Hi, we need a small tracked robot for looking inside large pipes: culverts, storm drains and penstocks from 1,000 mm bore upwards. Our customers are inspection crews who today send a person in with a torch. I expect about 30 a year. It's driven by radio with no cable behind it, over 150 m or so of straight pipe. The driver needs live pictures in total darkness, looking all round and from straight ahead to straight up. Crews also want to clip on their own action camera, on the usual two-finger M5 mount.

It has to pass a 750 mm wide access door and fit a van shelf 950 mm long and 420 mm high, and two people must be able to lift it, so keep it under 70 kg. It should carry 20 kg of instruments on its deck, do 4.8 km/h on the level and climb a 20 degree ramp with that load. Make it a 24 V machine, with at least two hours on a charge at an average of 300 W.

Pipes are nasty places. Expect stones up to 40 mm, standing water 60 mm deep, air from 0 to 40 °C, and a hose-down at the end of the day. Anyone standing next to it must be able to stop it at once. If it dies in there, the crew needs somewhere solid to hook a rope and drag it out. How you build it and who makes the pieces is up to you.

**Design reasoning**

**What the pipe and the ramp ask**

I design to 55 kg, but adding up the pieces gives about 63 kg, so I size with 63 + 20 = 83 kg, or 814 N.

- Ramp: 814 × sin 20° + 10% drag = 360 N, or 180 N a track.
- Turning on the spot, friction 0.7, 504 mm of track on the ground, tracks 476 mm apart: 0.7 × 814 × 504 / 4 / 476 = 151 N a track, plus 41 N of drag.
- Rope, up the ramp with the tracks locked: 0.7 × 814 × cos 20° + 814 × sin 20° = 814 N.
- Knocks: 5 g on everything in the hull, 100 N on the camera.

**A low hull between the tracks**

| Choice | Taken | Rejected | Why it loses |
|---|---|---|---|
| Hull | between the tracks, 369 mm high with camera | on top of them | 202 (tracks) + 136 (hull) + 151 (camera) = 489 mm; the shelf is 420 |
| Motors | lengthwise | nose to nose across | 2 × 188 = 376 mm in a hull 320 wide inside |
| Last stage | chain | gearbox on the drive shaft | the gearbox's lower corner would stand 12 mm outside the sloping end plate |
| Road axles | fixed | sprung arms | pivots and seals for six axles, for little gain at 4.8 km/h |
| Side frames | welded on | bolted on | bolted ones ease a track change, but add joints in the load path |

The hull is 324 mm wide, with a 168 mm fender each side. Both ends slope under at 45°. The belly is 77 mm up, the wheel rails 45 mm and the road axles' sleeves 43.5 mm, which sets the stone that passes.

**Tracks that can be bought**

A moulded track of our own makes no sense for 60 a year. I use strips of clipped snowmobile track, 110 mm wide, 34 pitches of 50.5 mm. An eight-toothed disc pushes on the steel clips, at a pitch radius of 64.3 mm. The same disc serves as idler.

Three axles a side carry paired 68 mm wheels. Welded seats stop each axle at its holes and take its load, so the screws only clamp. The idler slides 12 mm back and 14 mm forward, pushed by two M8 screws. At peak drive forward, with 200 N of set tension, it sees 2 × (482 + 200) = 1,360 N, about half at each end.

**15.5 N m at each sprocket**

The ramp needs 180 N × 0.0643 m = 11.6 N m a side; turning needs 12.3. A 400 W motor at 3,000 rpm gives 1.27 N m. Through a 7.5:1 worm at 84% and a 2:1 chain at 97% that becomes 15.5 N m at 200 rpm, with 31 N m for peaks. Speed is 200 × 8 × 50.5 mm = 80.8 m/min, or 4.8 km/h.

The chain wheel, with its chain, reaches 37.6 mm from the shaft and clears the sloping plate by 2.9 mm, so the drive axle stands further in than the idler. At peak the chain pulls 31 / 0.0335 = 930 N, 37 mm inboard of the inner bearing. That is 34 N m on a 17 mm journal; with the torque, about 100 MPa in the 16.4 mm relief at its shoulder, against the 345 MPa at which stainless 420 yields even before hardening. The relief's corners are drawn sharp, so their radius and the fatigue there must be settled before release.

A welded frame will not hold two bores in line, so both shaft bearings align themselves. The hull's locates the shaft and the outer one floats. The inner bearing's peak load is about 1.6 kN, to be checked against its maker's static rating, as is the size 030 gearbox at peak.

**A camera head that turns inside its dome**

The dome stands still and seals on a soft O-ring; only what is inside it moves. A geared stepper pans it through 18 and 32 teeth, ±175°, with 0.048 N m against light bearings and lead twist. A second stepper tilts it directly, 0 to 90°. Even with all 60 g of the tilting part at the lens, 35 mm out, it needs 0.021 N m plus 0.005 for the foam hood's drag; it has 0.029.

Three LEDs move with the lens. A hollow post carries the leads and bolts through a 4 mm doubler under the 2 mm lid.

**Thirty a year, so no tooling**

| Pieces | Material | Process | What it asks of the shape |
|---|---|---|---|
| Hull, walls, lid, fenders, gussets, seats, lashing eyes | S235 | laser, brake, weld | flat blanks, 2 mm bend radii |
| Frame tubes, rails, crossmembers | S235 | saw, drill | straight lengths, plain mitres |
| Axles; sleeves | C45; 11SMnPb30 | turn, zinc | round, shoulders for the bearings |
| Drive shafts | stainless 420 | turn, mill, harden, grind | reliefs at the shoulders |
| Sprocket discs | PA6 | mill | flat plate |
| Road wheels, camera cup | acetal | turn (cup also milled) | seats reached from the ends |
| Bearing housings, camera post, pan base and spindle | 6061-T6 | turn, mill or hob | round steps about one axis |
| Battery tray, chain covers | 5052-H32 | laser, brake | open folds |
| Yoke, cradle, liner, bezel | PA12 | powder printing | free forms, screws into pilots |

Precise faces are cut while their group is small: each housing ring in its loose wall, each tension lug on its fork. Only the lid's blind bosses are tapped in the finished hull.

Bought in: tracks, bearings, gearmotors with brakes and encoders, chains, battery, electronics other than the control board, dome and panel fittings.

**Power and leads**

A 25.6 V, 30 Ah lithium iron phosphate pack sits at the rear and feeds a 60 A fuse, contactor and two-channel controller. The stop button on the lid drops the contactor and sets the brakes. Folded covers keep leads off the chains. The lid's leads have loops, so it can be laid on a fender. Both aerials stand on the lid, outside the steel.

**Order of building, and what service costs**

1. Weld, tap and paint the hull.
2. Lay each slack track round its wheels, lift the pack in and slide it into the seats; shim and bolt the axles.
3. Fit housings and drive shafts, then tension the tracks.
4. Lower in the gearmotors, close the chains and fit the covers.
5. Fit battery and electronics, then the lid with its camera head.

Changing a track means lifting the lid, splitting the chain, drawing the drive shaft and its housings, freeing the idler and unbolting the road axles, as the wheels come out with it. That is the price of welded side frames.

**Check against the brief**

| Target | Verdict |
|---|---|
| 1,000 mm bore | met when it runs straight: the outer wheel rails, the nearest point, clear the wall by 11 mm. The tracks ride on their outer edges there, so grip is to be tested |
| 750 × 950 × 420 mm | met: 671 over the housing screws, 867 with the idler fully back, 369 high |
| Under 70 kg | met by the estimate of 63 kg; to be weighed |
| 20 kg on deck | met: 200 N mid-lid bends it only 0.017 × 200 × 296² / 154,000 = 1.9 mm, of the 13 mm free above the motors. On the ramp the load pulls with 20 × 9.81 × sin 20° = 67 N, and a bare deck has nothing to hold it, so four lashing eyes are welded to the fenders' outer rails. With only the 10 mm of steel beside its hole counted, each bears 235 × 42 / 13.5 = 730 N before it bends. All four stand behind the dome, which keeps two crossed straps some 400 mm from the stop button |
| 4.8 km/h | met |
| 20° ramp | met on torque, 11.6 of 15.5 N m; wet grip to be tested |
| 24 V, 2 h at 300 W | met with a new, warm pack: 768 Wh / 300 W = 2.6 h. Worn or at 0 °C it must still give 600 Wh, to be checked against its maker's curves. At full motor load, 42 A, it lasts 0.7 h |
| 40 mm stones | missed in round pipes, met only on flat ground, with 43.5 mm under the road axles. In the smallest pipe it holds only between the tracks, as the outer rails run 11 mm from the wall, and a 2,000 mm pipe still leaves them only 31 mm. Side frames and road axles must change to let such stones pass, unless you can rule them out beyond the tracks' outer edges, 293 mm to either side of the pipe's lowest line. How the outer rails can stand 40 − 11 = 29 mm further from the wall, and still hold the axles, is to be worked out |
| 60 mm water | met for the hull, at 77 mm. The road wheels' sealed bearings stand partly in it and will wear. That stays open: they need a proven service interval, or outer seals, which the model lacks |
| Hose-down | to be tested; switch and stop button are IP65 |
| 0 to 40 °C | partly missed: the camera's heat dims its own light above about 20 °C, to an estimated 20% at 40 °C. The headlamps stay on, but light only what is ahead. Fixed lamps outside the dome, cooled by the hull, must light the sides, rear and crown; their number and their glare in the dome are to be tested. How hot the battery, motors and controller get in the closed hull at 40 °C isn't worked out yet, and has to be before release |
| View all round and up | met for movement: 350° of pan, and the lens's view covers the last 10°. Brightness in the dark is to be tested |
| 150 m of radio | to be tested |
| Stop at once | met: the lid's button sets the brakes, whose 2.5 × 15 / 0.0643 = 583 N a track exceeds the grip. Down the ramp, at a friction of 0.7, it stops in 1.35² / 2 / 9.81 / (0.7 × cos 20° − sin 20°) = 0.29 m, plus the brakes' delay, which is to be measured |
| Rope | met: in a nose bar 12 mm square, a steady 814 N mid-span would give 814 × 312 / 4 / 288 = 220 MPa, just under the steel's 235, so a jerk, or more friction than the 0.7 I assume, could bend it. Bar and posts are therefore 20 × 12 mm, laid flat so that the lamps still go in above them, and reach 38 mm out to leave the rope a gap of 18 mm: 814 × 304 / 4 / 800 = 77 MPa. The rear has no bar; there the rope goes through the holes in the two side frames' gussets and round the corner posts, where even the whole pull on one post gives 814 × 58 / 4 / 180 = 66 MPa. The brakes have no hand release, so it drags with locked tracks |
| Action camera | met: an M5 mount on the right fender, whose three fingers take the camera's two |
| 30 a year | met: no piece needs a mould of its own |

The model that follows doesn't yet have the extra lamps. They hold up its release, as without them your crews see too little in warm pipes. The new side frames and road axles, which the model also lacks, hold it up too, unless you rule out those stones. The drive shafts' fatigue and the heat in the closed hull must be settled before release as well.

design.py (build123d, millimetres) builds the pieces and their assembly, and ends with product, the parts list, where each made piece names the folder of its shop programs. Its other words: bodies: what moves as one, the first standing still; joins: how the copies of a body hold; joints: a tree, each at 0 in the pose drawn; stops: copies that meet at the end of a range; couples: gears, screws, belts and cables; rolls: how it runs on the floor; cables: drawn only; order: each copy with the way it comes from, and how far; show: about six seconds of the product at work; along: threaded on before the wire is fixed; carries: the load of its use; yearly: how many are made in a year; spec: the ratings, loads, sizes and flows of such a product; drives: what moves each axis; tools: tool points with their payload. Part 1 of 4:

FILE: design.py
"""Tracked pipe inspection robot: a welded steel hull on two rubber tracks, with a pan and tilt dome camera.

x is to the right, y forward and z up; the idlers are at the rear (-y) and the drives at the front.
"""

import math

from build123d import *


# Hull
WIDTH, LENGTH, DECK = 660, 800, 219
HULL_W, HULL_TOP, FOLD_Z, BELLY = 324, 213, 147, 77
SLOPE = 45  # of the end plates' lower facets and of the side frames
WALL, BEND_R, FLANGE = 2, 2, 24
RELIEF = 2  # beside the side walls' flanges, welded shut
HULL_X = HULL_W / 2
MEMBER_Y, MEMBER_L, MEMBER_W, MEMBER_H = (-305, -85, 140, 244), HULL_W - 2 * WALL, 20, 8  # floor crossmembers from wall to wall
MEMBER_TOP = BELLY + WALL + MEMBER_H
GUARD_Z, GUARD_REACH, GUARD_W = 155, 38, 20  # the nose guard takes knocks before the lamps and the switch do, and a tow rope
BLEND_W, BLEND_R, BLEND_FOOT = 12, 25, 212.5  # at each corner the fender's edge sweeps down to the hull's top

# Lid
LID_W, LID_L, LID_T = 322, 794, 2
GASKET_T, GASKET_GAP = 4, 2.7  # the foam is squeezed by a third
LID_TOP = HULL_TOP + GASKET_GAP + LID_T
SIDE_ROW_X, SIDE_PITCH, END_ROW_Y, END_PITCH = 148, 142, 386, 78
LID_SCREWS = [(s * SIDE_ROW_X, k * SIDE_PITCH / 2, 6 if abs(k) == 3 else 4) for s in (-1, 1) for k in (-5, -3, -1, 1, 3, 5)]
LID_SCREWS += [(k * END_PITCH / 2, e * END_ROW_Y, 6 if abs(k) == tall else 4) for e, tall in ((-1, 3), (1, 1)) for k in (-3, -1, 1, 3)]
BOSSES, BOSS_L = {4: (9, 12, 8), 6: (11, 14, 10)}, 16  # neck, body and thread depth of the blind bosses, with 1 mm to spare for drilling from the lid
BOSS_TOP = WALL + GASKET_GAP
DOUBLER_D, DOUBLER_T = 90, 4  # under the camera's post

# Fenders and side frames
TUBE, TUBE_WALL, TUBE_R, FENDER_T = 12, 1.5, 2, 1.5
FENDER_W = (WIDTH - HULL_W) / 2
FENDER_X = HULL_X + FENDER_W / 2
FRAME_X = WIDTH / 2 - TUBE  # inner face of the outer frame
FRAME_TOP = DECK - FENDER_T - TUBE  # underside of the fender's frame
ROAD_Z, RAIL_H = 54, 18
ROAD_Y = (-252, 0, 252)
RAIL_TOP = ROAD_Z + RAIL_H / 2
STRUT_Y, HANGER_Y = (-200, 200), (-168, 0, 168)
HANGER_TOP, SLANT_HANGER_TOP = 105, 90
KNEE_Z = FOLD_Z + TUBE / 2 * math.tan(math.radians(SLOPE / 2))  # where the axes of post and slant meet
PLATE_T = 5  # gussets and forks
GUSSET_HEAD, GUSSET_FOOT, GUSSET_SHOULDER, GUSSET_R = 322, 274, 166, 36
PORT_Y, PORT_Z, PORT_D = 360, 171, 42  # lightening hole in the gussets
LASH_Y, LASH_W, LASH_D = (-380, -90), 22, 12  # lashing eyes, whose crossed straps pass clear of the dome, the action camera and the stop button
LASH_Z = DECK + LASH_D / 2

# Track
TRACK_X, TRACK_W, TRACK_LINKS, TRACK_PITCH = 238, 110, 34, 50.5
BELT_T, RIB_H, WINDOW_W = 7, 13, 25
BOW_R = 180  # the stiff track bows out between the idler and the first road wheel
CORD_DEPTH, CORD_T, CORD_W, CORD_X = 2.3, 0.7, 4, 30  # steel cords on the pitch line
CROSS_ROD_W, CROSS_ROD_H, CROSS_ROD_L = 10, 6, 100
CLIP_W, CLIP_L, CLIP_H, CLIP_T, CLIP_GAP = 19, 23, 12, 1.2, 7
GUIDE_X, GUIDE_W, GUIDE_H = 18, 9, 13  # inner guide lugs

# Sprocket and idler: the same toothed disc
DRIVE = (313, 120)  # y and z of the drive shaft
IDLER = (-334.5, 114)
TEETH, DISC_T, ROOT_R, TIP_R, POCKET_W, TIP_W = 8, 20, 62, 71, 24.5, 18
TOOTH_FILLET, TIP_FILLET = 3.5, 2
HUB_D, HUB_FLANGE_D, HUB_FLANGE_T, HUB_PCD = 52, 80, 10, 66
HUB_BOSS_D, HUB_BOSS_L = 40, 14
HUB_END = DISC_T / 2 + HUB_FLANGE_T
DRIVE_HUB_END = HUB_END + HUB_BOSS_L

# Bearings: bore, outside, width, outside of the inner ring
WHEEL_BEARING, SHAFT_BEARING, PAN_BEARING = (17, 40, 12, 24.4), (17, 40, 16, 22), (12, 21, 5, 14.9)  # 6203-2RS, 2203-2RS, 6801
# Circlips: groove diameter, groove width, thickness, radial width
BORE_CLIP, PAN_CLIP = (42.5, 1.85, 1.75, 4), (11.5, 1.1, 1, 1.3)  # DIN 472, 40; snap ring SW 12, which has no lugs
WHEEL_SEAT, HUB_SEAT = WHEEL_BEARING[1] - 0.2, WHEEL_BEARING[1] - 0.02  # press fits: in acetal 0.5%, which still grips at 60 C, in aluminium N7 against shoulders
HOUSING_SEAT = SHAFT_BEARING[1] + 0.02  # H7, in which an outer ring can slide
PAN_SEAT, PAN_JOURNAL = PAN_BEARING[1] + 0.02, PAN_BEARING[0] - 0.02  # the thin rings are set in retaining compound
LEAD_IN = 0.5

# Road wheels and their axles
ROAD_D, ROAD_W, ROAD_GAUGE, ROAD_LIP, ROAD_LIP_D, ROAD_EDGE = 68, 18, 66, 2, 34, 2
SLEEVE_D, JOURNAL_D = 21, 16.97  # 17 f7 in the standing inner rings
AXLE_THREAD = 22  # depth of the M8 holes
SLEEVE_EDGE = 0.3  # small chamfers leave each sleeve a face of 84 mm2
AXLE_SHORT = 0.3  # axles and shafts end short, so that their screws clamp the inner rings
SHIM = (21, 8.4, 2)  # at each end it spreads the clamp's load on a bare patch of the rail; picked to suit the welded width, and slipped in last
SEAT_R, SEAT_BACK, SEAT_FRONT, SEAT_TOP = SLEEVE_D / 2 + 0.1, 6, 26, 19  # the seats that stop each axle at its holes and bear its load
ROAD_SHOULDER = (ROAD_GAUGE - ROAD_W) / 2 + ROAD_LIP  # from the track's middle
ROAD_SEAT_END = ROAD_SHOULDER + WHEEL_BEARING[2]
INNER_REACH, OUTER_REACH = TRACK_X - HULL_X - TUBE, FRAME_X - TRACK_X  # from the track's middle to the rails

# Idler axle and tensioner
IDLER_AXLE_D, IDLER_FLATS, END_PLAY = 25, 22, 1
IDLER_AXLE_START, FLATS_L = HULL_X + END_PLAY - TRACK_X, PLATE_T + END_PLAY
TAKE_UP, SLACKEN = 12, 14  # travel of the idler; it takes up a track that is 21 mm or 1.2% long
BLOCK_T, BLOCK_BACK, BLOCK_FRONT, BLOCK_SINK = 8, 11, 24, 18.4  # the block on the axle's outer end
CLAMP_AHEAD = 16  # the clamp screw stands ahead of the axle, clear of the sloping tube
FORK_H, FORK_L, FORK_BACK, FORK_BEVEL, FORK_PLAY = 40, 46, 18.5, 6.5, 0.6
LUG_H, LUG_W, LUG_T, LUG_SCREW = 15, 25, 10, 12.5  # the lug stands on its fork; its screw lies this far from the wall or gusset
TENSION_SCREW_L = 60

# Drive shaft and its housings
# Its bearings align themselves in the welded frame; the hull's locates it, and the outer one floats in its housing.
SHAFT_D, COLLAR_D, COLLAR_L = 22, 26, 8
SHAFT_LAND_D, SHAFT_JOURNAL_D = 21.97, 16.99  # ground: for the seals and the hub; for the bearings and the chain wheel
SHAFT_RELIEF, LIP_LEAD = (0.3, 2), (0.7, 2.5)  # depth and length of the relief at each shoulder, and of the taper that leads in under a seal's lip
SHAFT_THREAD, END_WASHER = 16, (22, 6.6, 2)  # an M6 screw in each end
KEY, KEY_DEPTH, HUB_KEYWAY = 6, 3.5, 13.8  # DIN 6885
SMALL_KEY, SMALL_KEY_DEPTH, SMALL_KEYWAY_DEPTH = 5, 3, 2.3  # DIN 6885, under both chain wheels
HUB_KEY_X, HUB_KEY_L, CHAIN_KEY_X, CHAIN_KEY_L = 251, 36, 123, 22
HOUSING_D, HOUSING_L, HOUSING_FLANGE_D, HOUSING_FLATS, HOUSING_FLANGE_T, HOUSING_PCD = 50, 35, 76, 57, 6, 64
HOUSING_BEARING_Z, HOUSING_FLOAT, HOUSING_WEB_D, HOUSING_HOLE = 9, 2, 32, 50.3
SEAL_D, SEAL_W, SEAL_GRIP = 35, 7, 0.2
CAP_T, RUBBER_T, RUBBER_GAP = 3, 1, 0.8  # flat rubber gaskets are squeezed by a fifth
RING_T, RING_BORE, RING_THREAD, WALL_HOLE = 12, 50.1, 7.5, 53  # the wall's hole lets the chamfer mill reach the ring
HOUSING_O_RING, HOUSING_GROOVE_Z, HOUSING_GROOVE_W = (47, 2), 13, 2.7  # squeezed by 22% in the ring's bore
INNER_HOUSING_X = HULL_X - WALL - HOUSING_FLANGE_T
OUTER_HOUSING_X = FRAME_X + PLATE_T + HOUSING_FLANGE_T

# Chain drive and gearmotors
CHAIN_PITCH, CHAIN_LINKS, ROLLER_D, CHAIN_INNER, CHAIN_PLATE_H, CHAIN_PLATE_T = 9.525, 42, 6.35, 5.72, 8.2, 1.3  # ISO 606, 06B
PINION_TEETH, WHEEL_TEETH, CHAIN_TOOTH_W, CHAIN_X = 11, 22, 5.3, 134
PINION_HUB, WHEEL_HUB = (22, 18), (50, 28)  # diameter, length
GEARBOX_X, GEARBOX_Y = 86, 193.2
GEARBOX_W, GEARBOX_L, GEARBOX_FOOT, GEARBOX_TOP, WORM_RISE, GEARBOX_HOLES = 56, 80, 40, 57, 30, (44, 54)  # size 030
GEARBOX_BOSS_W, GEARBOX_FOOT_T = 63, 5.5
OUTPUT_D, OUTPUT_KEY_L = 14, 16
NECK, CAN, BRAKE, ENCODER = (50, 26), (80, 140), (76, 34), (40, 14)  # diameter, length
MOTOR_PLATE_W, MOTOR_PLATE_L, MOTOR_PLATE_T, MOTOR_SLOT_X, MOTOR_TRAVEL = 80, 136, 4, 32, 10
MOTOR_PLATE_Y = sum(MEMBER_Y[2:]) / 2
OUTPUT = (GEARBOX_Y, MEMBER_TOP + MOTOR_PLATE_T + GEARBOX_FOOT)
BRAKE_END_Y = GEARBOX_Y - GEARBOX_L / 2 - NECK[1] - CAN[1] - BRAKE[1]
MOTOR_SOCKET_RISE, SOCKET_L = 28, 10
MOTOR_WINDOW = (28, 60)  # in the plate, under the gearbox and between its screws

# Chain covers, which keep leads and fingers off the chains; the sizes are those of their inner faces
COVER_T, COVER_TOP, COVER_X, COVER_Y = 1.5, 163.5, (100.5, 144.5), (162, 356.5)
COVER_STEP = (116, 242)  # behind this y the gearbox is the cover's inner side, and the top runs in to this x
COVER_SKIRT_Z, COVER_LIP_Z, COVER_CORNER = 94, 136, 24  # the skirt's front corner is cut for the sloping plate
COVER_ENDS = ((125, 100), (103.5, 113))  # rear and front flap: inner edge and lower edge
COVER_RELIEF, COVER_FOOT_X = 1, 72
COVER_BLOCK_AT, COVER_BLOCK_L, COVER_SCREW_PITCH = (84, 286), 40, 20  # a piece of the crossmembers' bar on the floor

# Battery and electrics
BATTERY_W, BATTERY_L, BATTERY_H, BATTERY_SOCKET_Z = 260, 190, 96, 82
BATTERY_Y = sum(MEMBER_Y[:2]) / 2
TRAY_T, TRAY_L, TRAY_SIDE, STRAP_W, PAD_L, PAD_Y = 2, 244, 25, 16, 40, 70
STRAP_H = BATTERY_H + GASKET_GAP  # each strap presses on two foam pads, near its bends
STRAP_X = GEARBOX_X - MOTOR_SLOT_X
STANDOFF_X, STANDOFF_H = 30, 10
PANEL_W, PANEL_START, PANEL_END, PANEL_T = 90, -95, 332, 5  # the electronics plate, which also spreads the controller's heat
PANEL_TOP = MEMBER_TOP + STANDOFF_H + PANEL_T
FOOT_T, FOOT_L, FOOT_HOLES = 3, 64, 54
CONTACTOR_AT, CONTACTOR_H, CONTACTOR_STUDS = (-23, -38), 58, 18
FUSES_AT, FUSE_H, FUSE_STUDS, FUSE_WAYS = [(11, -38), (33, -38)], 22, 26, [(-3, -15), (3, -15)]
LEAD_FUSE_AT, LEAD_FUSE_SIZE, LEAD_FUSE_PITCH = (-35, 2), (18, 12, 24), 10  # the precharge lead's fuse, beside the contactor
CONTROLLER_AT, CONTROLLER_SIZE, CONTROLLER_HOLES = (0, 67), (89, 114, 46), (78, 102)
TERMINAL_PITCH, TERMINAL_Y, TERMINAL_H = 11, -48, 20
RECEIVER_AT, RECEIVER_SIZE = (-26, 282), (26, 47, 15)
TRANSMITTER_AT, TRANSMITTER_SIZE = (20, 282), (40, 50, 16)
SENSOR_AT, SENSOR_SIZE = (0, 321), (30, 16, 8)
BOARD_Y, BOARD_W, BOARD_L, BOARD_T, BOARD_CORNER, BOARD_HOLES, SPACER_H = 184, 90, 100, 1.6, 2, (81, 91), 6
BOARD_TOP = PANEL_TOP + SPACER_H + BOARD_T
SOCKETS = {"contactor": (-29, -44), "pan": (-16, -44), "controller": (-4, -44), "tilt": (9, -44), "camera": (20, -44), "light": (29, -44),
           "left motor": (-39, -24), "right motor": (39, -24), "sensor": (-39, 28), "supply": (39, 30),
           "left lamp": (-28, 44), "receiver": (-14, 44), "stop": (0, 44), "transmitter": (14, 44), "right lamp": (28, 44)}  # keyed sockets on the control board
FITTING_Z, FITTING_D, FITTING_L, FITTING_HOLE = 180, 22, 32, 22.3
LAMP_X, SWITCH_X = 120, 42  # on the front plate, either side of the breather
STOP_Y, AERIAL_Y = 345, (230, 290)  # on the lid's centre line, ahead of the camera
AERIAL_D, AERIAL_STUD, AERIAL_HOLE, AERIAL_L = 6.35, 12, 6.5, 60
SADDLE_Y, SADDLE_Z, LID_SADDLE_Y, SADDLE_FOOT, SADDLE_EYE = (0, 120, 280), 195, 80, (20, 2), (10, 7)  # cable saddles on the walls and under the lid
LEAD_X, LEAD_SADDLE_Y = 16, (170, 260)  # two more under the lid hold the leads of the stop button and aerials over the middle of the hull
UNIT_SCREWS = [(x, y + e * FOOT_HOLES / 2) for x, y in (CONTACTOR_AT, *FUSES_AT) for e in (-1, 1)]
UNIT_SCREWS += [(s * CONTROLLER_HOLES[0] / 2, CONTROLLER_AT[1] + e * CONTROLLER_HOLES[1] / 2) for s in (-1, 1) for e in (-1, 1)]
BOARD_SCREWS = [(s * BOARD_HOLES[0] / 2, BOARD_Y + e * BOARD_HOLES[1] / 2) for s in (-1, 1) for e in (-1, 1)]
STANDOFFS = [(s * STANDOFF_X, y) for s in (-1, 1) for y in MEMBER_Y[1::2]]
STRAP_SCREWS = [(s * STRAP_X, y) for s in (-1, 1) for y in MEMBER_Y[:2]]

# Dome camera; heights are from the top of the lid
POST_D, POST_H, POST_BORE, POST_THREAD, POST_PITCH, POST_RELIEF = 23, 15, 10, 16, 1.5, (13.6, 2.5)
POST_BELOW, POST_ABOVE = -17, 35  # ends of its threads
POST_SEAL = (24, 16.7, 1.5)
NECK_D, NECK_END, NECK_FLAT, POST_HOLE = 16.5, -3, 7, 16.8  # its neck centres that seal, and a flat clocks it in the lid
PEG_D, PEG_FLAT, PEG_FLAT_L, PEG_TOP = 19, 8.2, 3, 23.5  # its peg clocks the cup, and ends below the cup's floor, clear of the disc spring
CUP_HOLE, CUP_LEAD_IN, CUP_KEY_HOLE = 19.2, 0.8, 19.1  # bored and chamfered for the O-ring; milled to the peg's flat
DISC_SPRING, SPRING_SEAT = (31.5, 16.3, 0.8), (32, 1.5)  # DIN 2093 C 31.5, with a free cone of 1.05; it holds the cup on the post's shoulder
SPRING_CONE = 0.3  # as fitted: the nut, in threadlocker, is run down until the spring lies flat and then eased by a fifth of a turn
PLUG_L, PLUG_GRIP, PLUG_HOLE = 8, 1, 2  # a slit rubber insert, squeezed by a tenth, seals the post's bore round the leads
POST_LANES = {"pan": (-2.2, 1), "tilt": (-1, -2.2), "camera": (1, 2.2), "light": (2.2, -1)}
POST_O_RING, POST_GROOVE_Z, POST_GROOVE_W, FLAT_PLAY = (16, 2), 18, 2.7, 0.1  # squeezed by a fifth in the cup
BOWL_R, BOWL_TOP, CUP_R, CUP_KNEE, CUP_TOP, CUP_WALL, CUP_FLOOR = 27, 40, 57.5, (56.5, 53), 103, 2.5, 24
BOWL_ARC, BOWL_BAND, KNEE_R, RIM_EDGE = 23, 4, 16, 1
WELL_R, ROOM_R, ROOM_FLOOR = 19, 37, 52  # the cup's bores for the nut's socket and under the pan base
BAY_R, BAY_ANGLE, BAY_CORNER = 43.5, 56, 6  # the pocket for the pan stepper and its lead
DRAIN_D, DRAIN_Z = 4, 94.1  # in the rim
DOME_R, DOME_T, DOME_FLANGE_R, TILT_Z = 42, 2, 54, 109
LEDGE_R, LEDGE_TOP, BEZEL_T, BEZEL_PCD, BEZEL_COUNT = 44, 92, 2.5, 102, 8
BEZEL_PILOT_L, BASE_PILOT_L = 9.5, 7.2
SHIELD_R, SHIELD_T, SHIELD_TOP, SHIELD_ANGLE = 47.5, 2, 106, 76  # ahead of the dome the black bezel stands up inside its screws and hides the white rim from the lens
DOME_O_RING, DOME_GROOVE_W, DOME_GROOVE_H = (90, 2.5), 3.1, 2  # soft silicone of 50 Shore A, squeezed by a fifth
BEZEL_Z = LEDGE_TOP + DOME_T
BASE_D, BASE_TOP, BASE_T, BASE_BOSS_D, BASE_L, BASE_LIP_D, BASE_PCD = 87.6, 76, 3, 27, 12, 18, 82
BASE_HOLE = 3.1
PAN_MODULE, PAN_TEETH, PAN_PINION_TEETH, PAN_BACKLASH = 0.8, 32, 18, 0.08
PAN_CENTRES = PAN_MODULE * (PAN_TEETH + PAN_PINION_TEETH) / 2
GEAR_Z, YOKE_Z, SPINDLE_BORE, SPINDLE_END, SPINDLE_SHOULDER_D, SPIGOT_D, SPIGOT_H, YOKE_PCD = 78, 84, 9, 63, 14.5, 12, 2, 18
STEPPER_D, STEPPER_L, STEPPER_EARS, STEPPER_OFFSET, EAR_T = 24, 19, 31, 7, 1  # 24BYJ-48
STEPPER_SHAFT_D, STEPPER_SHAFT_L, STEPPER_FLATS, STEPPER_FLATS_L = 5, 10, 3, 6
PAN_PINION_W, PINION_FLATS = 5, STEPPER_FLATS - 0.04
YOKE_T, UPRIGHT_X, UPRIGHT_T, UPRIGHT_W, YOKE_RIM_Z = 4, 21, 4, 14, 92
BARB_Z, BARB_W, BARB_H, BARB_CATCH = 88, 6, 3, 0.6  # the liner snaps over two barbs
LINER_KEY_W, LINER_KEY_H = 5, 3  # a key at the back lets it seat one way only
PAN_RANGE, TILT_RANGE, STOP_W, STOP_PIN_L = 175, 90, 3, 8  # both steppers find their zero against a stop
STOP_R = STOP_W / math.sin(math.radians(180 - PAN_RANGE))
CRADLE_LEFT, CRADLE_RIGHT, CRADLE_FRONT, CRADLE_CHEEKS, CRADLE_H = -13.7, 15, 18, (6, 9), 22
GRIP_SCREW_L = 6.5  # it bears on the tilt stepper's flat
PIVOT_D, PIVOT_HEAD_D, PIVOT_HEAD_T, PIVOT_PLAY = 6, 10, 1.5, 0.3
PIVOT_SPACER = (10, 6.2, 7)  # keeps the stepper's shaft in the yoke
PIVOT_L = CRADLE_LEFT + UPRIGHT_X + UPRIGHT_T + PIVOT_PLAY
LENS_BOARD, LENS_BOARD_T, LENS_HOLES, LENS_D, LENS_REACH, LENS_PLUG_X = 21, 1.2, 16, 14, 35, -5.5
SPREADER_D, SPREADER_T, SPREADER_FOOT, SPREADER_CORNER = 58, 1, 16, 2  # a black aluminium plate behind the lens board sheds the camera's heat
PLUG_WINDOW, EAR_WINDOW = (5, 7), (9, 9)  # for the lens board's plug and the tilt stepper's front ear
LIGHT_LEAD_AT, LIGHT_LEAD_SLOT = (-5, CRADLE_H / 2 + 1.2), 3  # where the ring light's lead passes over the cradle and through that plate
THERMISTOR_D, THERMISTOR_T, THERMISTOR_AT = 4, 2.5, (-10, 14)  # on the back of that plate, where it reads the camera's heat
LENS_SEAT = CRADLE_FRONT + SPREADER_T
LIGHT_D, LIGHT_BORE, LIGHT_T, LIGHT_SPACER = 38, 15, 1.2, (4, 2.4, 7)  # the LEDs' aluminium board round the lens is their heat sink too
LED_COUNT, LED_STEP, LED_D, LED_H = 3, 20, 3.5, 2.5  # all stand above the lens, so that the hood shades the cup's rim from them
HOOD_D, HOOD_L = 18, 12  # the foam hood sits on that board and is squeezed 0.4 to 1.4 by the dome; its drag is about 0.005 N m
LINER_R, LINER_T, LINER_SLOT, LINER_STEP = 38, 2, 31, 1.5
LINER_SLOT_BACK = 18  # the slot runs this far past the top, so that the LEDs shine out when the camera looks straight up

# Action camera; heights are from the fender
ACTION_X, ACTION_Y, ACTION_HINGE_Z = 238, -238, 27
ACTION_W, ACTION_D, ACTION_H, ACTION_RISE, BAND_W, BAND_T = 62, 26, 49, 12, 51, 3
SCREEN_W, SCREEN_H, SCREEN_RIB_W, SCREEN_RIB_Z = 47, 32, 36, (8.5, -3)
DOOR_T, SEAM, HATCH_X = 9, 0.6, -4  # the seam round the case's back door, and that of the hatch under the screen's ribs
KNOB_D, KNOB_STEM_D, KNOB_AT = 8, 4, (35, 12.5)  # at the case's lower right corner, from the hinge
SHOE_W, SHOE_L, SHOE_T, SHOE_BLOCK_W, SHOE_BLOCK_H, SHOE_Y = 91, 90, 3.5, 50, 7, -8
SHOE_SLOT_W, SHOE_SLOT_L, SHOE_ROLL_D, SHOE_CHEEK = 9, 66, 7, (11, 6, 9)
FINGER_T, FINGER_R = 3, 7.5  # the usual two fingers in three, on M5
TRIPOD_D, TRIPOD_L = 6.35, 5  # 1/4-20 tripod thread
ACTION_RANGE = (-90, 90)

# Standard parts
CLEAR = {2.5: 2.9, 3: 3.4, 4: 4.5, 5: 5.5, 6: 6.6, 8: 9}
PITCH = {2.5: 0.45, 3: 0.5, 4: 0.7, 5: 0.8, 6: 1, 8: 1.25}
CAP_HEAD = {2.5: (4.5, 2), 3: (5.5, 2.5), 4: (7, 3), 5: (8.5, 4), 6: (10, 5), 8: (13, 6)}  # diameter, key
BUTTON_HEAD = {4: (7.6, 2.2, 2.5), 5: (9.5, 2.75, 3), 6: (10.5, 3.3, 4), 8: (14, 4.4, 5)}  # diameter, height, key
SUNK_HEAD = {8: (17.92, 5)}  # diameter, key
PAN_HEAD = {2.2: (4.2, 1.8), 2.9: (5.5, 2.4)}
PILOT = {2.2: 1.7, 2.9: 2.3}
PILOT_PITCHES = 2  # drilled beyond a blind thread
WASHER_T = 1.6

SIDES = (-1, 1)
UP = (Align.CENTER, Align.CENTER, Align.MIN)
CUT = Mode.SUBTRACT


# ---------------------------------------------------------------- features


def rod(d, z0, z1, mode=Mode.ADD):
    """A cylinder about the z axis, from z0 to z1."""
    with Locations((0, 0, (z0 + z1) / 2)):
        Cylinder(d / 2, abs(z1 - z0), mode=mode)


def block(w, l, z0, z1, at=(0, 0), mode=Mode.ADD):
    """A box w along x and l along y, from z0 to z1."""
    with Locations((*at, (z0 + z1) / 2)):
        Box(w, l, abs(z1 - z0), mode=mode)


def hexagon(flats, z0, z1, mode=Mode.ADD):
    """A hexagonal prism about the z axis."""
    with BuildSketch(Plane.XY.offset(z0)) as section:
        RegularPolygon(flats / 2, 6, major_radius=False)
    extrude(section.sketch, z1 - z0, mode=mode)


def rims(part, *spots):
    """The circular edges about the z axis at each (diameter, z)."""
    return [e for e in part.edges().filter_by(GeomType.CIRCLE) if any(abs(2 * e.radius - d) < 1e-3 and (e.arc_center - Vector(0, 0, z)).length < 1e-3 for d, z in spots)]


def corners(sketch, *points):
    """The vertices of a sketch at these points."""
    return [sketch.vertices().sort_by_distance((*p, 0))[0] for p in points]


def polar(r, degrees):
    return r * math.cos(math.radians(degrees)), r * math.sin(math.radians(degrees))


def slope_y(z):
    """How far from the middle the sloping facet of the hull lies at this height."""
    return LENGTH / 2 - (FOLD_Z - z) / math.tan(math.radians(SLOPE))


def turns(path):
    """The angle by which a path turns to the left at each of its corners."""
    ways = [math.atan2(b[1] - a[1], b[0] - a[0]) for a, b in zip(path, path[1:])]
    return [math.remainder(b - a, math.tau) for a, b in zip(ways, ways[1:])]


def beside(path, gap):
    """The path that runs this far to the left of another."""
    ways = [math.atan2(b[1] - a[1], b[0] - a[0]) for a, b in zip(path, path[1:])]
    spots = zip(path, [ways[0], *ways], [0, *turns(path), 0])
    return [(x - gap / math.cos(turn / 2) * math.sin(way + turn / 2), y + gap / math.cos(turn / 2) * math.cos(way + turn / 2)) for (x, y), way, turn in spots]


def bent_section(path, thickness):
    """The section of a bent sheet whose metal lies to the left of path."""
    other = beside(path, thickness)
    with BuildSketch() as section:
        Polygon(*path, *other[::-1], align=None)
        for near, far, turn in zip(path[1:], other[1:], turns(path)):
            outside, inside = (near, far) if turn > 0 else (far, near)
            fillet(corners(section, outside), BEND_R + thickness)
            fillet(corners(section, inside), BEND_R)
    return section.sketch


def sawn(length, start=0, end=0, w=TUBE, h=TUBE, hollow=True):
    """A length of tube or bar along x, its ends mitred by these angles."""
    first, last = (w * math.tan(math.radians(a)) for a in (start, end))
    with BuildPart() as piece:
        with BuildSketch(Plane.YZ):
            if hollow:
                RectangleRounded(w, h, TUBE_R)
                RectangleRounded(w - 2 * TUBE_WALL, h - 2 * TUBE_WALL, TUBE_R - TUBE_WALL, mode=CUT)
            else:
                Rectangle(w, h)
        extrude(amount=length / 2 + w, both=True)
        with BuildSketch():
            Polygon((-length / 2 - first, -w), (length / 2 - last, -w), (length / 2 + last, w), (-length / 2 + first, w), align=None)
        extrude(amount=h, both=True, mode=Mode.INTERSECT)
    return piece.part


def sleeve(d, bore, length, edge=SLEEVE_EDGE):
    """A plain sleeve on z = 0 with its edges broken."""
    with BuildPart() as piece:
        rod(d, 0, length)
        rod(bore, 0, length, CUT)
        if edge:
            chamfer(piece.edges().filter_by(GeomType.CIRCLE), edge)
    return piece.part


def blind_thread(size, depth, z, way, at=(0, 0), point=140):
    """A tapped hole that starts at z and runs that way, with its pilot drilled deeper."""
    pilot_r, pilot_depth = tap_drill(size) / 2, depth + PILOT_PITCHES * PITCH[size]
    with BuildSketch(Plane.XZ) as section:
        steps = [(0, 0), (size / 2, 0), (size / 2, depth), (pilot_r, depth), (pilot_r, pilot_depth), (0, pilot_depth + pilot_r / math.tan(math.radians(point / 2)))]
        Polygon(*[(r, z + way * down) for r, down in steps], align=None)
    with Locations(at):
        add(revolve(section.sketch, Axis.Z, mode=Mode.PRIVATE), mode=CUT)


def tap_drill(size):
    return round(size - PITCH[size], 2) if size < 3 else round(size - PITCH[size] + 0.01, 1)


def axle_thread(z):
    """The blind M8 hole in the end of an axle, which lies at z."""
    blind_thread(8, AXLE_THREAD, z, -math.copysign(1, z))


def gear_outline(teeth):
    """An involute spur gear of the pan drive, with a tooth on +x."""
    pitch_r = PAN_MODULE * teeth / 2
    base_r, root_r, tip_r = pitch_r * math.cos(math.radians(20)), pitch_r - 1.25 * PAN_MODULE, pitch_r + PAN_MODULE
    involute = lambda r: math.tan(a := math.acos(min(base_r / r, 1))) - a
    half = lambda r: math.degrees((math.pi * PAN_MODULE / 2 - PAN_BACKLASH) / (2 * pitch_r) + involute(pitch_r) - involute(r))
    radii = [root_r + (tip_r - root_r) * k / 5 for k in range(6)]
    with BuildSketch() as outline:
        with BuildLine():
            for k in range(teeth):
                at, step = 360 * k / teeth, 360 / teeth
                Spline(*[polar(r, at - half(r)) for r in radii])
                RadiusArc(polar(tip_r, at - half(tip_r)), polar(tip_r, at + half(tip_r)), -tip_r)
                Spline(*[polar(r, at + half(r)) for r in radii[::-1]])
                RadiusArc(polar(root_r, at + half(root_r)), polar(root_r, at + step - half(root_r)), -root_r)
        make_face()
    return outline.sketch


class Loop:
    """The pitch line of a track or chain round wheels (y, z, pitch radius), which are listed anticlockwise as seen from the right."""

    def __init__(self, *wheels):
        self.wheels = wheels
        pairs = list(zip(wheels, wheels[1:] + wheels[:1]))
        self.leaves = [math.degrees(math.atan2(b[1] - a[1], b[0] - a[0]) - math.acos((a[2] - b[2]) / math.dist(a[:2], b[:2]))) for a, b in pairs]
        self.wraps = [(self.leaves[k] - self.leaves[k - 1]) % 360 for k in range(len(wheels))]
        self.runs = [math.dist(self.rim(a, angle), self.rim(b, angle)) for (a, b), angle in zip(pairs, self.leaves)]

    @staticmethod
    def rim(wheel, angle, outward=0):
        y, z = polar(wheel[2] + outward, angle)
        return wheel[0] + y, wheel[1] + z

    def face(self, outward):
        """All that lies inside a line this far outside the pitch line."""
        with BuildSketch() as inside:
            with BuildLine():
                for k, (wheel, angle, wrap) in enumerate(zip(self.wheels, self.leaves, self.wraps)):
                    ThreePointArc(*[self.rim(wheel, angle - share * wrap, outward) for share in (1, 0.5, 0)])
                    Line(self.rim(wheel, angle, outward), self.rim(self.wheels[(k + 1) % len(self.wheels)], angle, outward))
            make_face()
        return inside.sketch

    def links(self, count, pitch, steps, first, outward=0):
        """(y, z, outward angle) of each link. steps: the angle that a link takes up on each wheel; first: where link 0 lies on wheel 0."""
        spans = [span for wrap, step, run in zip(self.wraps, steps, self.runs) for span in (wrap / step, run / pitch)]
        found = []
        for n in range(count):
            left, k = ((first - self.leaves[-1]) % 360 / steps[0] + n * sum(spans) / count) % sum(spans), 0
            while left > spans[k]:
                left, k = left - spans[k], k + 1
            angle = self.leaves[k // 2] - (0 if k % 2 else (spans[k] - left) * steps[k // 2])
            y, z = self.rim(self.wheels[k // 2], angle, outward)
            dy, dz = polar(left * pitch * (k % 2), angle + 90)
            found.append((y + dy, z + dz, angle))
        return found


def seated(links, centre, angle, radius):
    """The angle of the link that lies nearest this place on a wheel."""
    return min(links, key=lambda link: math.dist(link[:2], Loop.rim((*centre, radius), angle)))[2]


def bow(a, b, radius):
    """The arc of this radius that leaves wheel a and meets wheel b, as a wheel of a loop."""
    near, far, apart = radius - a[2] + 0.1, radius - b[2] + 0.1, math.dist(a[:2], b[:2])
    angle = math.atan2(b[1] - a[1], b[0] - a[0]) + math.acos((near**2 + apart**2 - far**2) / (2 * near * apart))
    return a[0] + near * math.cos(angle), a[1] + near * math.sin(angle), radius


def chain_radius(teeth):
    return CHAIN_PITCH / 2 / math.sin(math.pi / teeth)


TRACK_WHEELS = [(*IDLER, ROOT_R + CORD_DEPTH), *[(y, ROAD_Z, ROAD_D / 2 + CORD_DEPTH) for y in ROAD_Y[::2]], (*DRIVE, ROOT_R + CORD_DEPTH)]
TRACK = Loop(TRACK_WHEELS[0], bow(*TRACK_WHEELS[:2], BOW_R), *TRACK_WHEELS[1:])
TRACK_STEPS = [math.degrees(TRACK_PITCH / wheel[2]) for wheel in TRACK.wheels]
BARS = TRACK.links(TRACK_LINKS, TRACK_PITCH, TRACK_STEPS, 180, -CORD_DEPTH)
DRIVE_TURN = seated(BARS, DRIVE, 0, ROOT_R) + 180  # the drive shaft's keys and set screws point back, where a driver reaches them
CHAIN = Loop((*DRIVE, chain_radius(WHEEL_TEETH)), (*OUTPUT, chain_radius(PINION_TEETH)))
PINS = CHAIN.links(CHAIN_LINKS, CHAIN_PITCH, [360 / WHEEL_TEETH, 360 / PINION_TEETH], DRIVE_TURN - 180)
PINION_TURN = seated(PINS, OUTPUT, 180, chain_radius(PINION_TEETH))


# ---------------------------------------------------------------- hull, lid and frames

SHELL_PATH = [(-LENGTH / 2 + FLANGE, HULL_TOP), (-LENGTH / 2, HULL_TOP), (-LENGTH / 2, FOLD_Z), (-slope_y(BELLY), BELLY)]
SHELL_PATH += [(-y, z) for y, z in SHELL_PATH[::-1]]
WALL_PATH = [(HULL_X, FOLD_Z), (HULL_X, HULL_TOP), (HULL_X - FLANGE, HULL_TOP)]
FRONT_HOLES = (-LAMP_X, -SWITCH_X, 0, SWITCH_X, LAMP_X)


def boss_holes(screws):
    """Holes in the hull's top flanges for the lid's bosses."""
    for x, y, size in screws:
        with Locations((x, y, HULL_TOP - WALL / 2)):
            Cylinder(BOSSES[size][0] / 2 + 0.15, WALL, mode=CUT)


def make_lid_boss(size):
    """Seal-welded under the flange, which lies on z = 0. The lid is screwed down on its neck, which sets the gasket's squeeze."""
    neck, body, depth = BOSSES[size]
    with BuildPart() as boss:
        rod(body, BOSS_TOP - BOSS_L, 0)
        rod(neck, 0, BOSS_TOP)
        chamfer(rims(boss, (neck, BOSS_TOP)), 0.3)
        blind_thread(size, depth, BOSS_TOP, -1, point=118)
    return boss.part


def housing_outline():
    """A bearing housing's flange, in a sketch; its flats clear the sloping tubes."""
    Circle(HOUSING_FLANGE_D / 2)
    Rectangle(HOUSING_FLATS, HOUSING_FLATS, rotation=45, mode=Mode.INTERSECT)


def make_hull_shell():
    """Floor and both end plates, folded from one strip."""
    with BuildPart() as shell:
        with BuildSketch(Plane.YZ):
            add(bent_section(SHELL_PATH, WALL))
        extrude(amount=HULL_X, both=True)
        boss_holes([screw for screw in LID_SCREWS if abs(screw[1]) == END_ROW_Y])
        with BuildSketch(Plane.XZ.offset(-LENGTH / 2)):  # lamps, switch, charge socket and breather
            with Locations(*[(x, FITTING_Z) for x in FRONT_HOLES]):
                Circle(FITTING_HOLE / 2)
        extrude(amount=WALL, mode=CUT)
    return shell.part


def make_right_wall():
    flange_l = LENGTH - 2 * (FLANGE + RELIEF)
    inside = beside(SHELL_PATH, WALL)
    with BuildPart() as wall:
        with BuildSketch(Plane.YZ.offset(HULL_X - WALL)) as side:
            Polygon(*inside[1:-1], align=None)
            fillet(side.vertices(), BEND_R)
            with Locations((0, HULL_TOP)):
                Rectangle(flange_l + 2 * RELIEF, 2 * (2 * WALL + BEND_R), mode=CUT)
        extrude(amount=WALL)
        with BuildSketch(Plane.XZ):
            add(bent_section(WALL_PATH, WALL))
        extrude(amount=flange_l / 2, both=True)
        with BuildSketch(Plane.YZ.offset(HULL_X - WALL)):  # for the drive shaft's housing
            with Locations(DRIVE):
                Circle(WALL_HOLE / 2)
                with PolarLocations(HOUSING_PCD / 2, 4):
                    Circle(CLEAR[5] / 2)
        extrude(amount=WALL, mode=CUT)
        boss_holes([screw for screw in LID_SCREWS if screw[0] == SIDE_ROW_X])
    return wall.part


def make_left_wall():
    return mirror(make_right_wall(), Plane.YZ)


MEMBER_HOLES = [(s * x, size) for s in SIDES for x, size in ((STANDOFF_X, 4), (STRAP_X, 6), (GEARBOX_X + MOTOR_SLOT_X, 6))]


def make_crossmember():
    with BuildPart() as member:
        Box(MEMBER_L, MEMBER_W, MEMBER_H)
        for x, size in MEMBER_HOLES:
            with Locations((x, 0, 0)):
                Hole(size / 2)
    return member.part


def flatted_hole(d, flat):
    """A hole for the camera's post, with a flat this far ahead of its axis."""
    with BuildSketch() as hole:
        Circle(d / 2)
        with Locations((0, flat + FLAT_PLAY)):
            Rectangle(d, d, align=(Align.CENTER, Align.MIN), mode=CUT)
    return hole.sketch


def make_lid():
    with BuildPart() as lid:
        with BuildSketch():
            RectangleRounded(LID_W, LID_L, 3)
            add(flatted_hole(POST_HOLE, NECK_FLAT), mode=CUT)
            with Locations((0, STOP_Y)):  # stop button and aerials
                Circle(FITTING_HOLE / 2, mode=CUT)
            with Locations(*[(0, y) for y in AERIAL_Y]):
                Circle(AERIAL_HOLE / 2, mode=CUT)
            for x, y, size in LID_SCREWS:
                with Locations((x, y)):
                    Circle(CLEAR[size] / 2, mode=CUT)
        extrude(amount=LID_T)
    return lid.part


def make_lid_gasket():
    with BuildPart() as gasket:
        with BuildSketch():
            RectangleRounded(HULL_W - 2 * (WALL + BEND_R), LENGTH - 2 * (WALL + BEND_R), 3)
            RectangleRounded(HULL_W - 2 * FLANGE, LENGTH - 2 * FLANGE, 3, mode=CUT)
            for x, y, size in LID_SCREWS:
                with Locations((x, y)):
                    Circle(BOSSES[size][0] / 2 + 0.25, mode=CUT)
        extrude(amount=GASKET_T)
    return gasket.part


def make_lid_doubler():
    with BuildPart() as doubler:
        with BuildSketch():
            Circle(DOUBLER_D / 2)
            add(flatted_hole(POST_HOLE, NECK_FLAT), mode=CUT)
        extrude(amount=DOUBLER_T)
    return doubler.part


def make_fender():
    with BuildPart() as fender:
        with BuildSketch():
            RectangleRounded(FENDER_W, LENGTH, 2)
        extrude(amount=FENDER_T)
    return fender.part


def make_corner_blend():
    """Welded into the step between fender and hull, and dressed flush."""
    top = DECK - BLEND_FOOT
    with BuildPart() as blend:
        with BuildSketch():
            with BuildLine():
                Polyline((-BLEND_W, 0.5), (-BLEND_W, 0), (0, 0), (0, top))
                RadiusArc((0, top), (-BLEND_W, 0.5), BLEND_R)
            make_face()
        extrude(amount=WALL / 2, both=True)
    return blend.part


def make_lashing_eye():
    """Welded to the outside of a fender's outer rail, with its hole just above the fender."""
    with BuildPart() as eye:
        with BuildSketch():
            Circle(LASH_W / 2)
            Rectangle(LASH_W, LASH_Z - FRAME_TOP - TUBE_R, align=(Align.CENTER, Align.MAX))
            Circle(LASH_D / 2, mode=CUT)
        extrude(amount=PLATE_T / 2, both=True)
    return eye.part


# Sawn lengths: along the axis, then the two mitres
FENDER_RAIL = (LENGTH - TUBE, 45, -45)
FENDER_END = (FENDER_W - TUBE, 45, -45)
FENDER_BEARER = (FENDER_W - 2 * TUBE, 0, 0)
CORNER_POST = (FRAME_TOP - KNEE_Z, 0, -SLOPE / 2)
SLANT = ((KNEE_Z - RAIL_TOP) / math.sin(math.radians(SLOPE)), SLOPE / 2, 90 - SLOPE)
STRUT = (FRAME_TOP - RAIL_TOP, 0, 0)
HANGER = (HANGER_TOP - RAIL_TOP, 0, 0)
SLANT_HANGER = ((SLANT_HANGER_TOP - RAIL_TOP) / math.sin(math.radians(SLOPE)), 90 - SLOPE, 90 - SLOPE)
WHEEL_RAIL = (2 * slope_y(ROAD_Z), SLOPE - 90, 90 - SLOPE)
GUARD_BAR = (HULL_W - GUARD_W, 45, -45)
GUARD_POST = (GUARD_REACH - GUARD_W / 2, 45, 0)


def make_fender_rail():
    return sawn(*FENDER_RAIL)


def make_fender_end():
    return sawn(*FENDER_END)


def make_fender_bearer():
    return sawn(*FENDER_BEARER)


def make_corner_post():
    return sawn(*CORNER_POST)


def make_slant():
    return sawn(*SLANT)


def make_strut():
    return sawn(*STRUT)


def make_hanger():
    return sawn(*HANGER, hollow=False)


def make_slant_hanger():
    return sawn(*SLANT_HANGER, hollow=False)


def make_guard_bar():
    return sawn(*GUARD_BAR, w=GUARD_W, hollow=False)


def make_guard_post():
    return sawn(*GUARD_POST, w=GUARD_W, hollow=False)


def make_wheel_rail():
    with BuildPart() as rail:
        add(sawn(*WHEEL_RAIL, w=RAIL_H, hollow=False))
        with Locations(*[(y, 0, 0) for y in ROAD_Y]):
            Hole(CLEAR[8] / 2)
    return rail.part


def make_axle_seat():
    """Hooks over the end of a road axle, which slides in from behind; x is forward from the axle."""
    with BuildPart() as seat:
        with BuildSketch() as outline:
            with Locations((-SEAT_BACK, -RAIL_H / 2)):
                Rectangle(SEAT_BACK + SEAT_FRONT, RAIL_H / 2 + SEAT_TOP, align=(Align.MIN, Align.MIN))
            with Locations((SEAT_R, SEAT_R)):
                RectangleRounded(4 * SEAT_R, 4 * SEAT_R, SEAT_R, align=(Align.MAX, Align.MAX), mode=CUT)
            chamfer(corners(outline, (-SEAT_BACK, SEAT_R)), 3)
            fillet(corners(outline, (SEAT_FRONT, SEAT_TOP)), SEAT_TOP - RAIL_H / 2)
        extrude(amount=PLATE_T / 2, both=True)
    return seat.part


def gusset_outline(end):
    """The plate that fills a corner of the outer frame, at the rear (-1) or the front (1)."""
    knee, foot = beside([(-LENGTH / 2, FRAME_TOP), (-LENGTH / 2, FOLD_Z), (-slope_y(RAIL_TOP), RAIL_TOP)], TUBE)[1], slope_y(RAIL_TOP) - TUBE / math.sin(math.radians(SLOPE))
    points = [(-knee[0], FRAME_TOP), (-knee[0], knee[1]), (foot, RAIL_TOP), (GUSSET_FOOT, RAIL_TOP), (GUSSET_FOOT, GUSSET_SHOULDER), (GUSSET_HEAD, GUSSET_SHOULDER), (GUSSET_HEAD, FRAME_TOP)]
    points = [(end * y, z) for y, z in points]
    with BuildSketch() as outline:
        Polygon(*points[::-end], align=None)
        fillet(corners(outline, points[4]), GUSSET_R)
        fillet(corners(outline, points[5]), PLATE_T)
        with Locations((end * PORT_Y, PORT_Z)):
            Circle(PORT_D / 2, mode=CUT)
    return outline.sketch


def make_idler_gusset():
    with BuildPart() as gusset:
        with BuildSketch():
            add(gusset_outline(-1))
            with Locations((IDLER[0] + CLAMP_AHEAD + (SLACKEN - TAKE_UP) / 2, IDLER[1])):  # for the clamp screw
                SlotOverall(TAKE_UP + SLACKEN + 8, CLEAR[8], mode=CUT)
        extrude(amount=PLATE_T / 2, both=True)
    return gusset.part


def make_drive_gusset():
    with BuildPart() as gusset:
        with BuildSketch():
            add(gusset_outline(1))
            with Locations(DRIVE):
                Circle(HOUSING_HOLE / 2, mode=CUT)
                with PolarLocations(HOUSING_PCD / 2, 4):
                    Circle(2.5, mode=CUT)
        extrude(amount=PLATE_T / 2, both=True)
    return gusset.part


def make_housing_ring():
    """Seal-welded to the outside of the loose wall, then bored and tapped through it. The housing's O-ring lies in its bore, and the housing's screws end in blind holes."""
    with BuildPart() as ring:
        with BuildSketch():
            housing_outline()
        extrude(amount=RING_T)
        Hole(RING_BORE / 2)
        chamfer(rims(ring, (RING_BORE, 0)), 1)
        for angle in (0, 90, 180, 270):
            blind_thread(5, RING_THREAD, 0, 1, polar(HOUSING_PCD / 2, angle), 118)
    return ring.part


def make_tension_fork():
    """Guides the idler's axle by its flats or its block; open to the rear, with the lug on its front end."""
    gap = IDLER_FLATS + FORK_PLAY
    with BuildPart() as fork:
        with BuildSketch() as outline:
            with Locations((FORK_L + LUG_T, 0)):
                Rectangle(FORK_BACK + FORK_L + LUG_T, FORK_H, align=(Align.MAX, Align.CENTER))
            chamfer(outline.vertices().group_by(Axis.X)[0], FORK_BEVEL)
            with Locations((SLACKEN + BLOCK_FRONT + 2, 0)):
                RectangleRounded(2 * FORK_L, gap, 2, align=(Align.MAX, Align.CENTER), mode=CUT)
            chamfer(corners(outline, *[(-FORK_BACK, e * gap / 2) for e in SIDES]), 1)
        extrude(amount=PLATE_T)
    return fork.part

def make_tension_lug():
    with BuildPart() as lug:
        Box(LUG_T, LUG_W, LUG_H, align=UP)
        with Locations(Plane.YZ * Pos(0, LUG_SCREW - PLATE_T)):
            Hole(4)
    return lug.part


# ---------------------------------------------------------------- running gear


def on_track(spots):
    """Places with x across the track, y along it and z outward from its inner face."""
    return [Location((0, y, z), (angle - 90, 0, 0)) for y, z, angle in spots]


def track_reinforcement():
    """The lengthwise cords, and a cross rod at each pitch."""
    with BuildPart() as cross_rod:
        with BuildSketch(Plane.YZ):
            with Locations((0, CLIP_T - 0.2)):
                Trapezoid(CROSS_ROD_W, CROSS_ROD_H, 70, align=(Align.CENTER, Align.MIN))
        extrude(amount=CROSS_ROD_L / 2, both=True)
    with BuildPart() as steel:
        with BuildSketch(*[Plane.YZ.offset(s * CORD_X) for s in SIDES]):
            add(TRACK.face(CORD_T / 2))
            add(TRACK.face(-CORD_T / 2), mode=CUT)
        extrude(amount=CORD_W / 2, both=True)
        with Locations(*on_track(BARS)):
            add(cross_rod.part)
    return steel.part


def rib_plan(thickness):
    """The waving crest on one side of a cross rib."""
    start, end, sag = CLIP_W / 2 + 3, TRACK_W / 2 - 8, 4.5
    with BuildSketch() as plan:
        with BuildLine():
            for y in (-thickness / 2, thickness / 2):
                ThreePointArc((start, y + 1.5), ((start + end) / 2, y + 1.5 - sag), (end, y + 1.5))
                Line((end, y + 1.5), (TRACK_W / 2 - 0.5, y - 2))
            for x, y in ((start, 1.5), (TRACK_W / 2 - 0.5, -2)):
                Line((x, y - thickness / 2), (x, y + thickness / 2))
        make_face()
    return plan.sketch


def track_bar():
    """One pitch of the track's moulding: the bar between two windows, its rib and two guide lugs."""
    bar_l, bar_top = CLIP_L - 2 * CLIP_T, CLIP_H - CLIP_T
    with BuildPart() as bar:
        with BuildSketch(Plane.YZ):
            Polygon((-bar_l / 2, 3), (bar_l / 2, 3), (bar_l / 2 - 3.5, bar_top), (3.5 - bar_l / 2, bar_top), align=None)
        extrude(amount=TRACK_W / 2 - 0.2, both=True)
        block(WINDOW_W + 1, bar_l, 0, bar_top)
        block(CLIP_W, CLIP_L, 0, CLIP_T, mode=CUT)
        block(WINDOW_W + 2, CLIP_GAP - 2, bar_top, BELT_T + RIB_H - 4)
        with BuildSketch(Plane.XY.offset(bar_top - 1)):
            add(rib_plan(7))
        with BuildSketch(Plane.XY.offset(BELT_T + RIB_H)):
            add(rib_plan(3.5))
        mirror(loft(ruled=True), Plane.YZ)
        with BuildSketch(*[Plane.YZ.offset(s * GUIDE_X) for s in SIDES]):
            Polygon((-8, 2), (-3.5, -GUIDE_H), (3.5, -GUIDE_H), (8, 2), align=None)
        extrude(amount=GUIDE_W / 2, both=True)
    return bar.part


def make_track():
    """The rubber of a strip of snowmobile track with one row of windows."""
    fine = TRACK.links(9 * TRACK_LINKS, TRACK_PITCH, TRACK_STEPS, 180, BELT_T - CORD_DEPTH)
    with BuildPart() as track:
        with BuildSketch(Plane.YZ.offset(WINDOW_W / 2), Plane.YZ.offset(-TRACK_W / 2)):
            add(TRACK.face(BELT_T - CORD_DEPTH))
            add(TRACK.face(-CORD_DEPTH), mode=CUT)
            with Locations(*[Location((y, z), angle) for k, (y, z, angle) in enumerate(fine) if 3 <= k % 9 <= 6]):
                RegularPolygon(0.5, 4, mode=CUT)  # fine grooves between the ribs
        extrude(amount=(TRACK_W - WINDOW_W) / 2)
        with Locations(*on_track(BARS)):
            add(track_bar())
        add(track_reinforcement(), mode=CUT)
    return track.part


def make_track_cord():
    """The steel of the same track: its cords, cross rods and the clips that the sprocket drives."""
    with BuildPart() as clip:
        with BuildSketch(Plane.YZ):
            with Locations((0, CLIP_H / 2)):
                RectangleRounded(CLIP_L, CLIP_H, 2)
                Rectangle(CLIP_L - 2 * CLIP_T, CLIP_H - 2 * CLIP_T, mode=CUT)
            with Locations((0, CLIP_H)):
                Rectangle(CLIP_GAP, 4 * CLIP_T, mode=CUT)
        extrude(amount=CLIP_W / 2, both=True)
    with BuildPart() as steel:
        add(track_reinforcement())
        with Locations(*on_track(BARS)):
            add(clip.part)
    return steel.part


def sprocket_outline():
    """Eight flat pockets for the clips, one of them on +x, and a tooth between each two."""
    step = 360 / TEETH
    roots = [Vector(ROOT_R, e * POCKET_W / 2).rotate(Axis.Z, k * step) for k in range(TEETH) for e in SIDES]
    tips = [Vector(TIP_R, e * TIP_W / 2).rotate(Axis.Z, (k + 0.5) * step) for k in range(TEETH) for e in SIDES]
    with BuildSketch() as outline:
        Polygon(*[p for k in range(0, 2 * TEETH, 2) for p in (*roots[k:k + 2], *tips[k:k + 2])], align=None)
        fillet(corners(outline, *[(p.X, p.Y) for p in roots]), TOOTH_FILLET)
        fillet(corners(outline, *[(p.X, p.Y) for p in tips]), TIP_FILLET)
    return outline.sketch


def make_sprocket():
    with BuildPart() as disc:
        extrude(sprocket_outline(), DISC_T / 2, both=True)
        Hole(HUB_D / 2)
        chamfer(rims(disc, (HUB_D, DISC_T / 2)), 1)
        with PolarLocations(HUB_PCD / 2, 4, 45):
            Hole(CLEAR[6] / 2)
    return disc.part


HUB_PILOT_D = HUB_D - 0.1
HUB_SCREW_Z = HUB_END + HUB_BOSS_L / 2
HUB_SEAT_Z = HUB_END - WHEEL_BEARING[2]


def make_drive_hub():
    with BuildPart() as hub:
        rod(HUB_PILOT_D, -DISC_T / 2, DISC_T / 2)
        rod(HUB_FLANGE_D, DISC_T / 2, HUB_END)
        rod(HUB_BOSS_D, HUB_END, DRIVE_HUB_END)
        Hole(SHAFT_D / 2)
        chamfer(rims(hub, (HUB_PILOT_D, -DISC_T / 2), (HUB_FLANGE_D, DISC_T / 2), (HUB_FLANGE_D, HUB_END), (HUB_BOSS_D, DRIVE_HUB_END),
                     (SHAFT_D, -DISC_T / 2), (SHAFT_D, DRIVE_HUB_END)), LEAD_IN)
        block(HUB_KEYWAY, KEY, -DISC_T / 2, DRIVE_HUB_END, (HUB_KEYWAY / 2, 0), CUT)
        with PolarLocations(HUB_PCD / 2, 4, 45):
            Hole(3)
        with Locations(Plane.YZ * Pos(0, HUB_SCREW_Z)):  # set screw over the key
            rod(6, SHAFT_D / 2, HUB_BOSS_D / 2, CUT)
    return hub.part


def make_idler_hub():
    with BuildPart() as hub:
        rod(HUB_PILOT_D, -HUB_END, DISC_T / 2)
        rod(HUB_FLANGE_D, DISC_T / 2, HUB_END)
        Hole(ROAD_LIP_D / 2)
        for e in SIDES:
            rod(HUB_SEAT, e * HUB_SEAT_Z, e * HUB_END, CUT)
        chamfer(rims(hub, (HUB_PILOT_D, -HUB_END), (HUB_FLANGE_D, DISC_T / 2), (HUB_FLANGE_D, HUB_END), (HUB_SEAT, -HUB_END), (HUB_SEAT, HUB_END)), LEAD_IN)
        with PolarLocations(HUB_PCD / 2, 4, 45):
            Hole(3)
    return hub.part


def make_idler_axle():
    """z = 0 is the middle of the track."""
    end = OUTER_REACH - BLOCK_T - AXLE_SHORT
    with BuildPart() as axle:
        rod(IDLER_AXLE_D, IDLER_AXLE_START, -HUB_END)
        rod(JOURNAL_D, -HUB_END, end)
        chamfer(rims(axle, (IDLER_AXLE_D, IDLER_AXLE_START), (JOURNAL_D, end)), LEAD_IN)
        chamfer(rims(axle, (IDLER_AXLE_D, -HUB_END)), 1)  # the shoulder bears on the inner ring only
        axle_thread(end)
        for e in SIDES:  # the flats that slide in the hull's fork
            block(IDLER_AXLE_D, 5, IDLER_AXLE_START, HULL_X + FLATS_L - TRACK_X, (0, e * (IDLER_FLATS + 5) / 2), CUT)
    return axle.part


def make_axle_block():
    """Screwed to the outer end of the idler's axle; it slides in the outer fork and takes the clamp screw."""
    with BuildPart() as piece:
        block(BLOCK_BACK + BLOCK_FRONT, IDLER_FLATS, -BLOCK_T, 0, ((BLOCK_FRONT - BLOCK_BACK) / 2, 0))
        CounterSinkHole(CLEAR[8] / 2, BLOCK_SINK / 2, counter_sink_angle=90)
        with Locations((CLAMP_AHEAD, 0)):
            Hole(4)
    return piece.part


IDLER_SLEEVE_L = OUTER_REACH - BLOCK_T - HUB_END
IDLER_SPACER_L = 2 * HUB_SEAT_Z
INNER_SLEEVE_L, OUTER_SLEEVE_L = (reach - SHIM[2] - ROAD_SEAT_END for reach in (INNER_REACH, OUTER_REACH))
ROAD_AXLE_ENDS = (SHIM[2] + AXLE_SHORT - INNER_REACH, OUTER_REACH - SHIM[2] - AXLE_SHORT)


def make_idler_sleeve():
    with BuildPart() as piece:
        add(sleeve(IDLER_AXLE_D, WHEEL_BEARING[0], IDLER_SLEEVE_L, 0))
        chamfer(rims(piece, (IDLER_AXLE_D, IDLER_SLEEVE_L), (WHEEL_BEARING[0], 0), (WHEEL_BEARING[0], IDLER_SLEEVE_L)), SLEEVE_EDGE)
        chamfer(rims(piece, (IDLER_AXLE_D, 0)), 1)
    return piece.part


def make_idler_spacer():
    return sleeve(SLEEVE_D, WHEEL_BEARING[0], IDLER_SPACER_L)


def make_inner_sleeve():
    return sleeve(SLEEVE_D, WHEEL_BEARING[0], INNER_SLEEVE_L)


def make_outer_sleeve():
    return sleeve(SLEEVE_D, WHEEL_BEARING[0], OUTER_SLEEVE_L)


def make_road_axle():
    """z = 0 is the middle of the track."""
    with BuildPart() as axle:
        rod(JOURNAL_D, *ROAD_AXLE_ENDS)
        rod(SLEEVE_D, -ROAD_SHOULDER, ROAD_SHOULDER)
        chamfer(rims(axle, *[(JOURNAL_D, z) for z in ROAD_AXLE_ENDS]), LEAD_IN)
        for z in ROAD_AXLE_ENDS:
            axle_thread(z)
    return axle.part


ROAD_GROOVE_Z = ROAD_LIP + WHEEL_BEARING[2]


def make_road_wheel():
    with BuildPart() as wheel:
        rod(ROAD_D, 0, ROAD_W)
        Hole(ROAD_LIP_D / 2)
        rod(WHEEL_SEAT, ROAD_LIP, ROAD_W, CUT)
        fillet(rims(wheel, (ROAD_D, 0), (ROAD_D, ROAD_W)), ROAD_EDGE)
        chamfer(rims(wheel, (WHEEL_SEAT, ROAD_W)), LEAD_IN)
        rod(BORE_CLIP[0], ROAD_GROOVE_Z, ROAD_GROOVE_Z + BORE_CLIP[1], CUT)
    return wheel.part


HOUSING_SEAT_END = HOUSING_BEARING_Z + SHAFT_BEARING[2]
COLLAR_X, CHAIN_WHEEL_END = TRACK_X + DRIVE_HUB_END, CHAIN_X + CHAIN_TOOTH_W / 2
SHAFT_SHOULDERS = (INNER_HOUSING_X + HOUSING_SEAT_END, OUTER_HOUSING_X - HOUSING_SEAT_END + HOUSING_FLOAT)
SHAFT_ENDS = (CHAIN_WHEEL_END - WHEEL_HUB[1] + AXLE_SHORT, SHAFT_SHOULDERS[1] + SHAFT_BEARING[2] - AXLE_SHORT)
SHAFT_HALVES = list(zip(SIDES, (COLLAR_X, COLLAR_X + COLLAR_L), SHAFT_SHOULDERS, SHAFT_ENDS))  # from the collar: its way, then the ends of land and journal
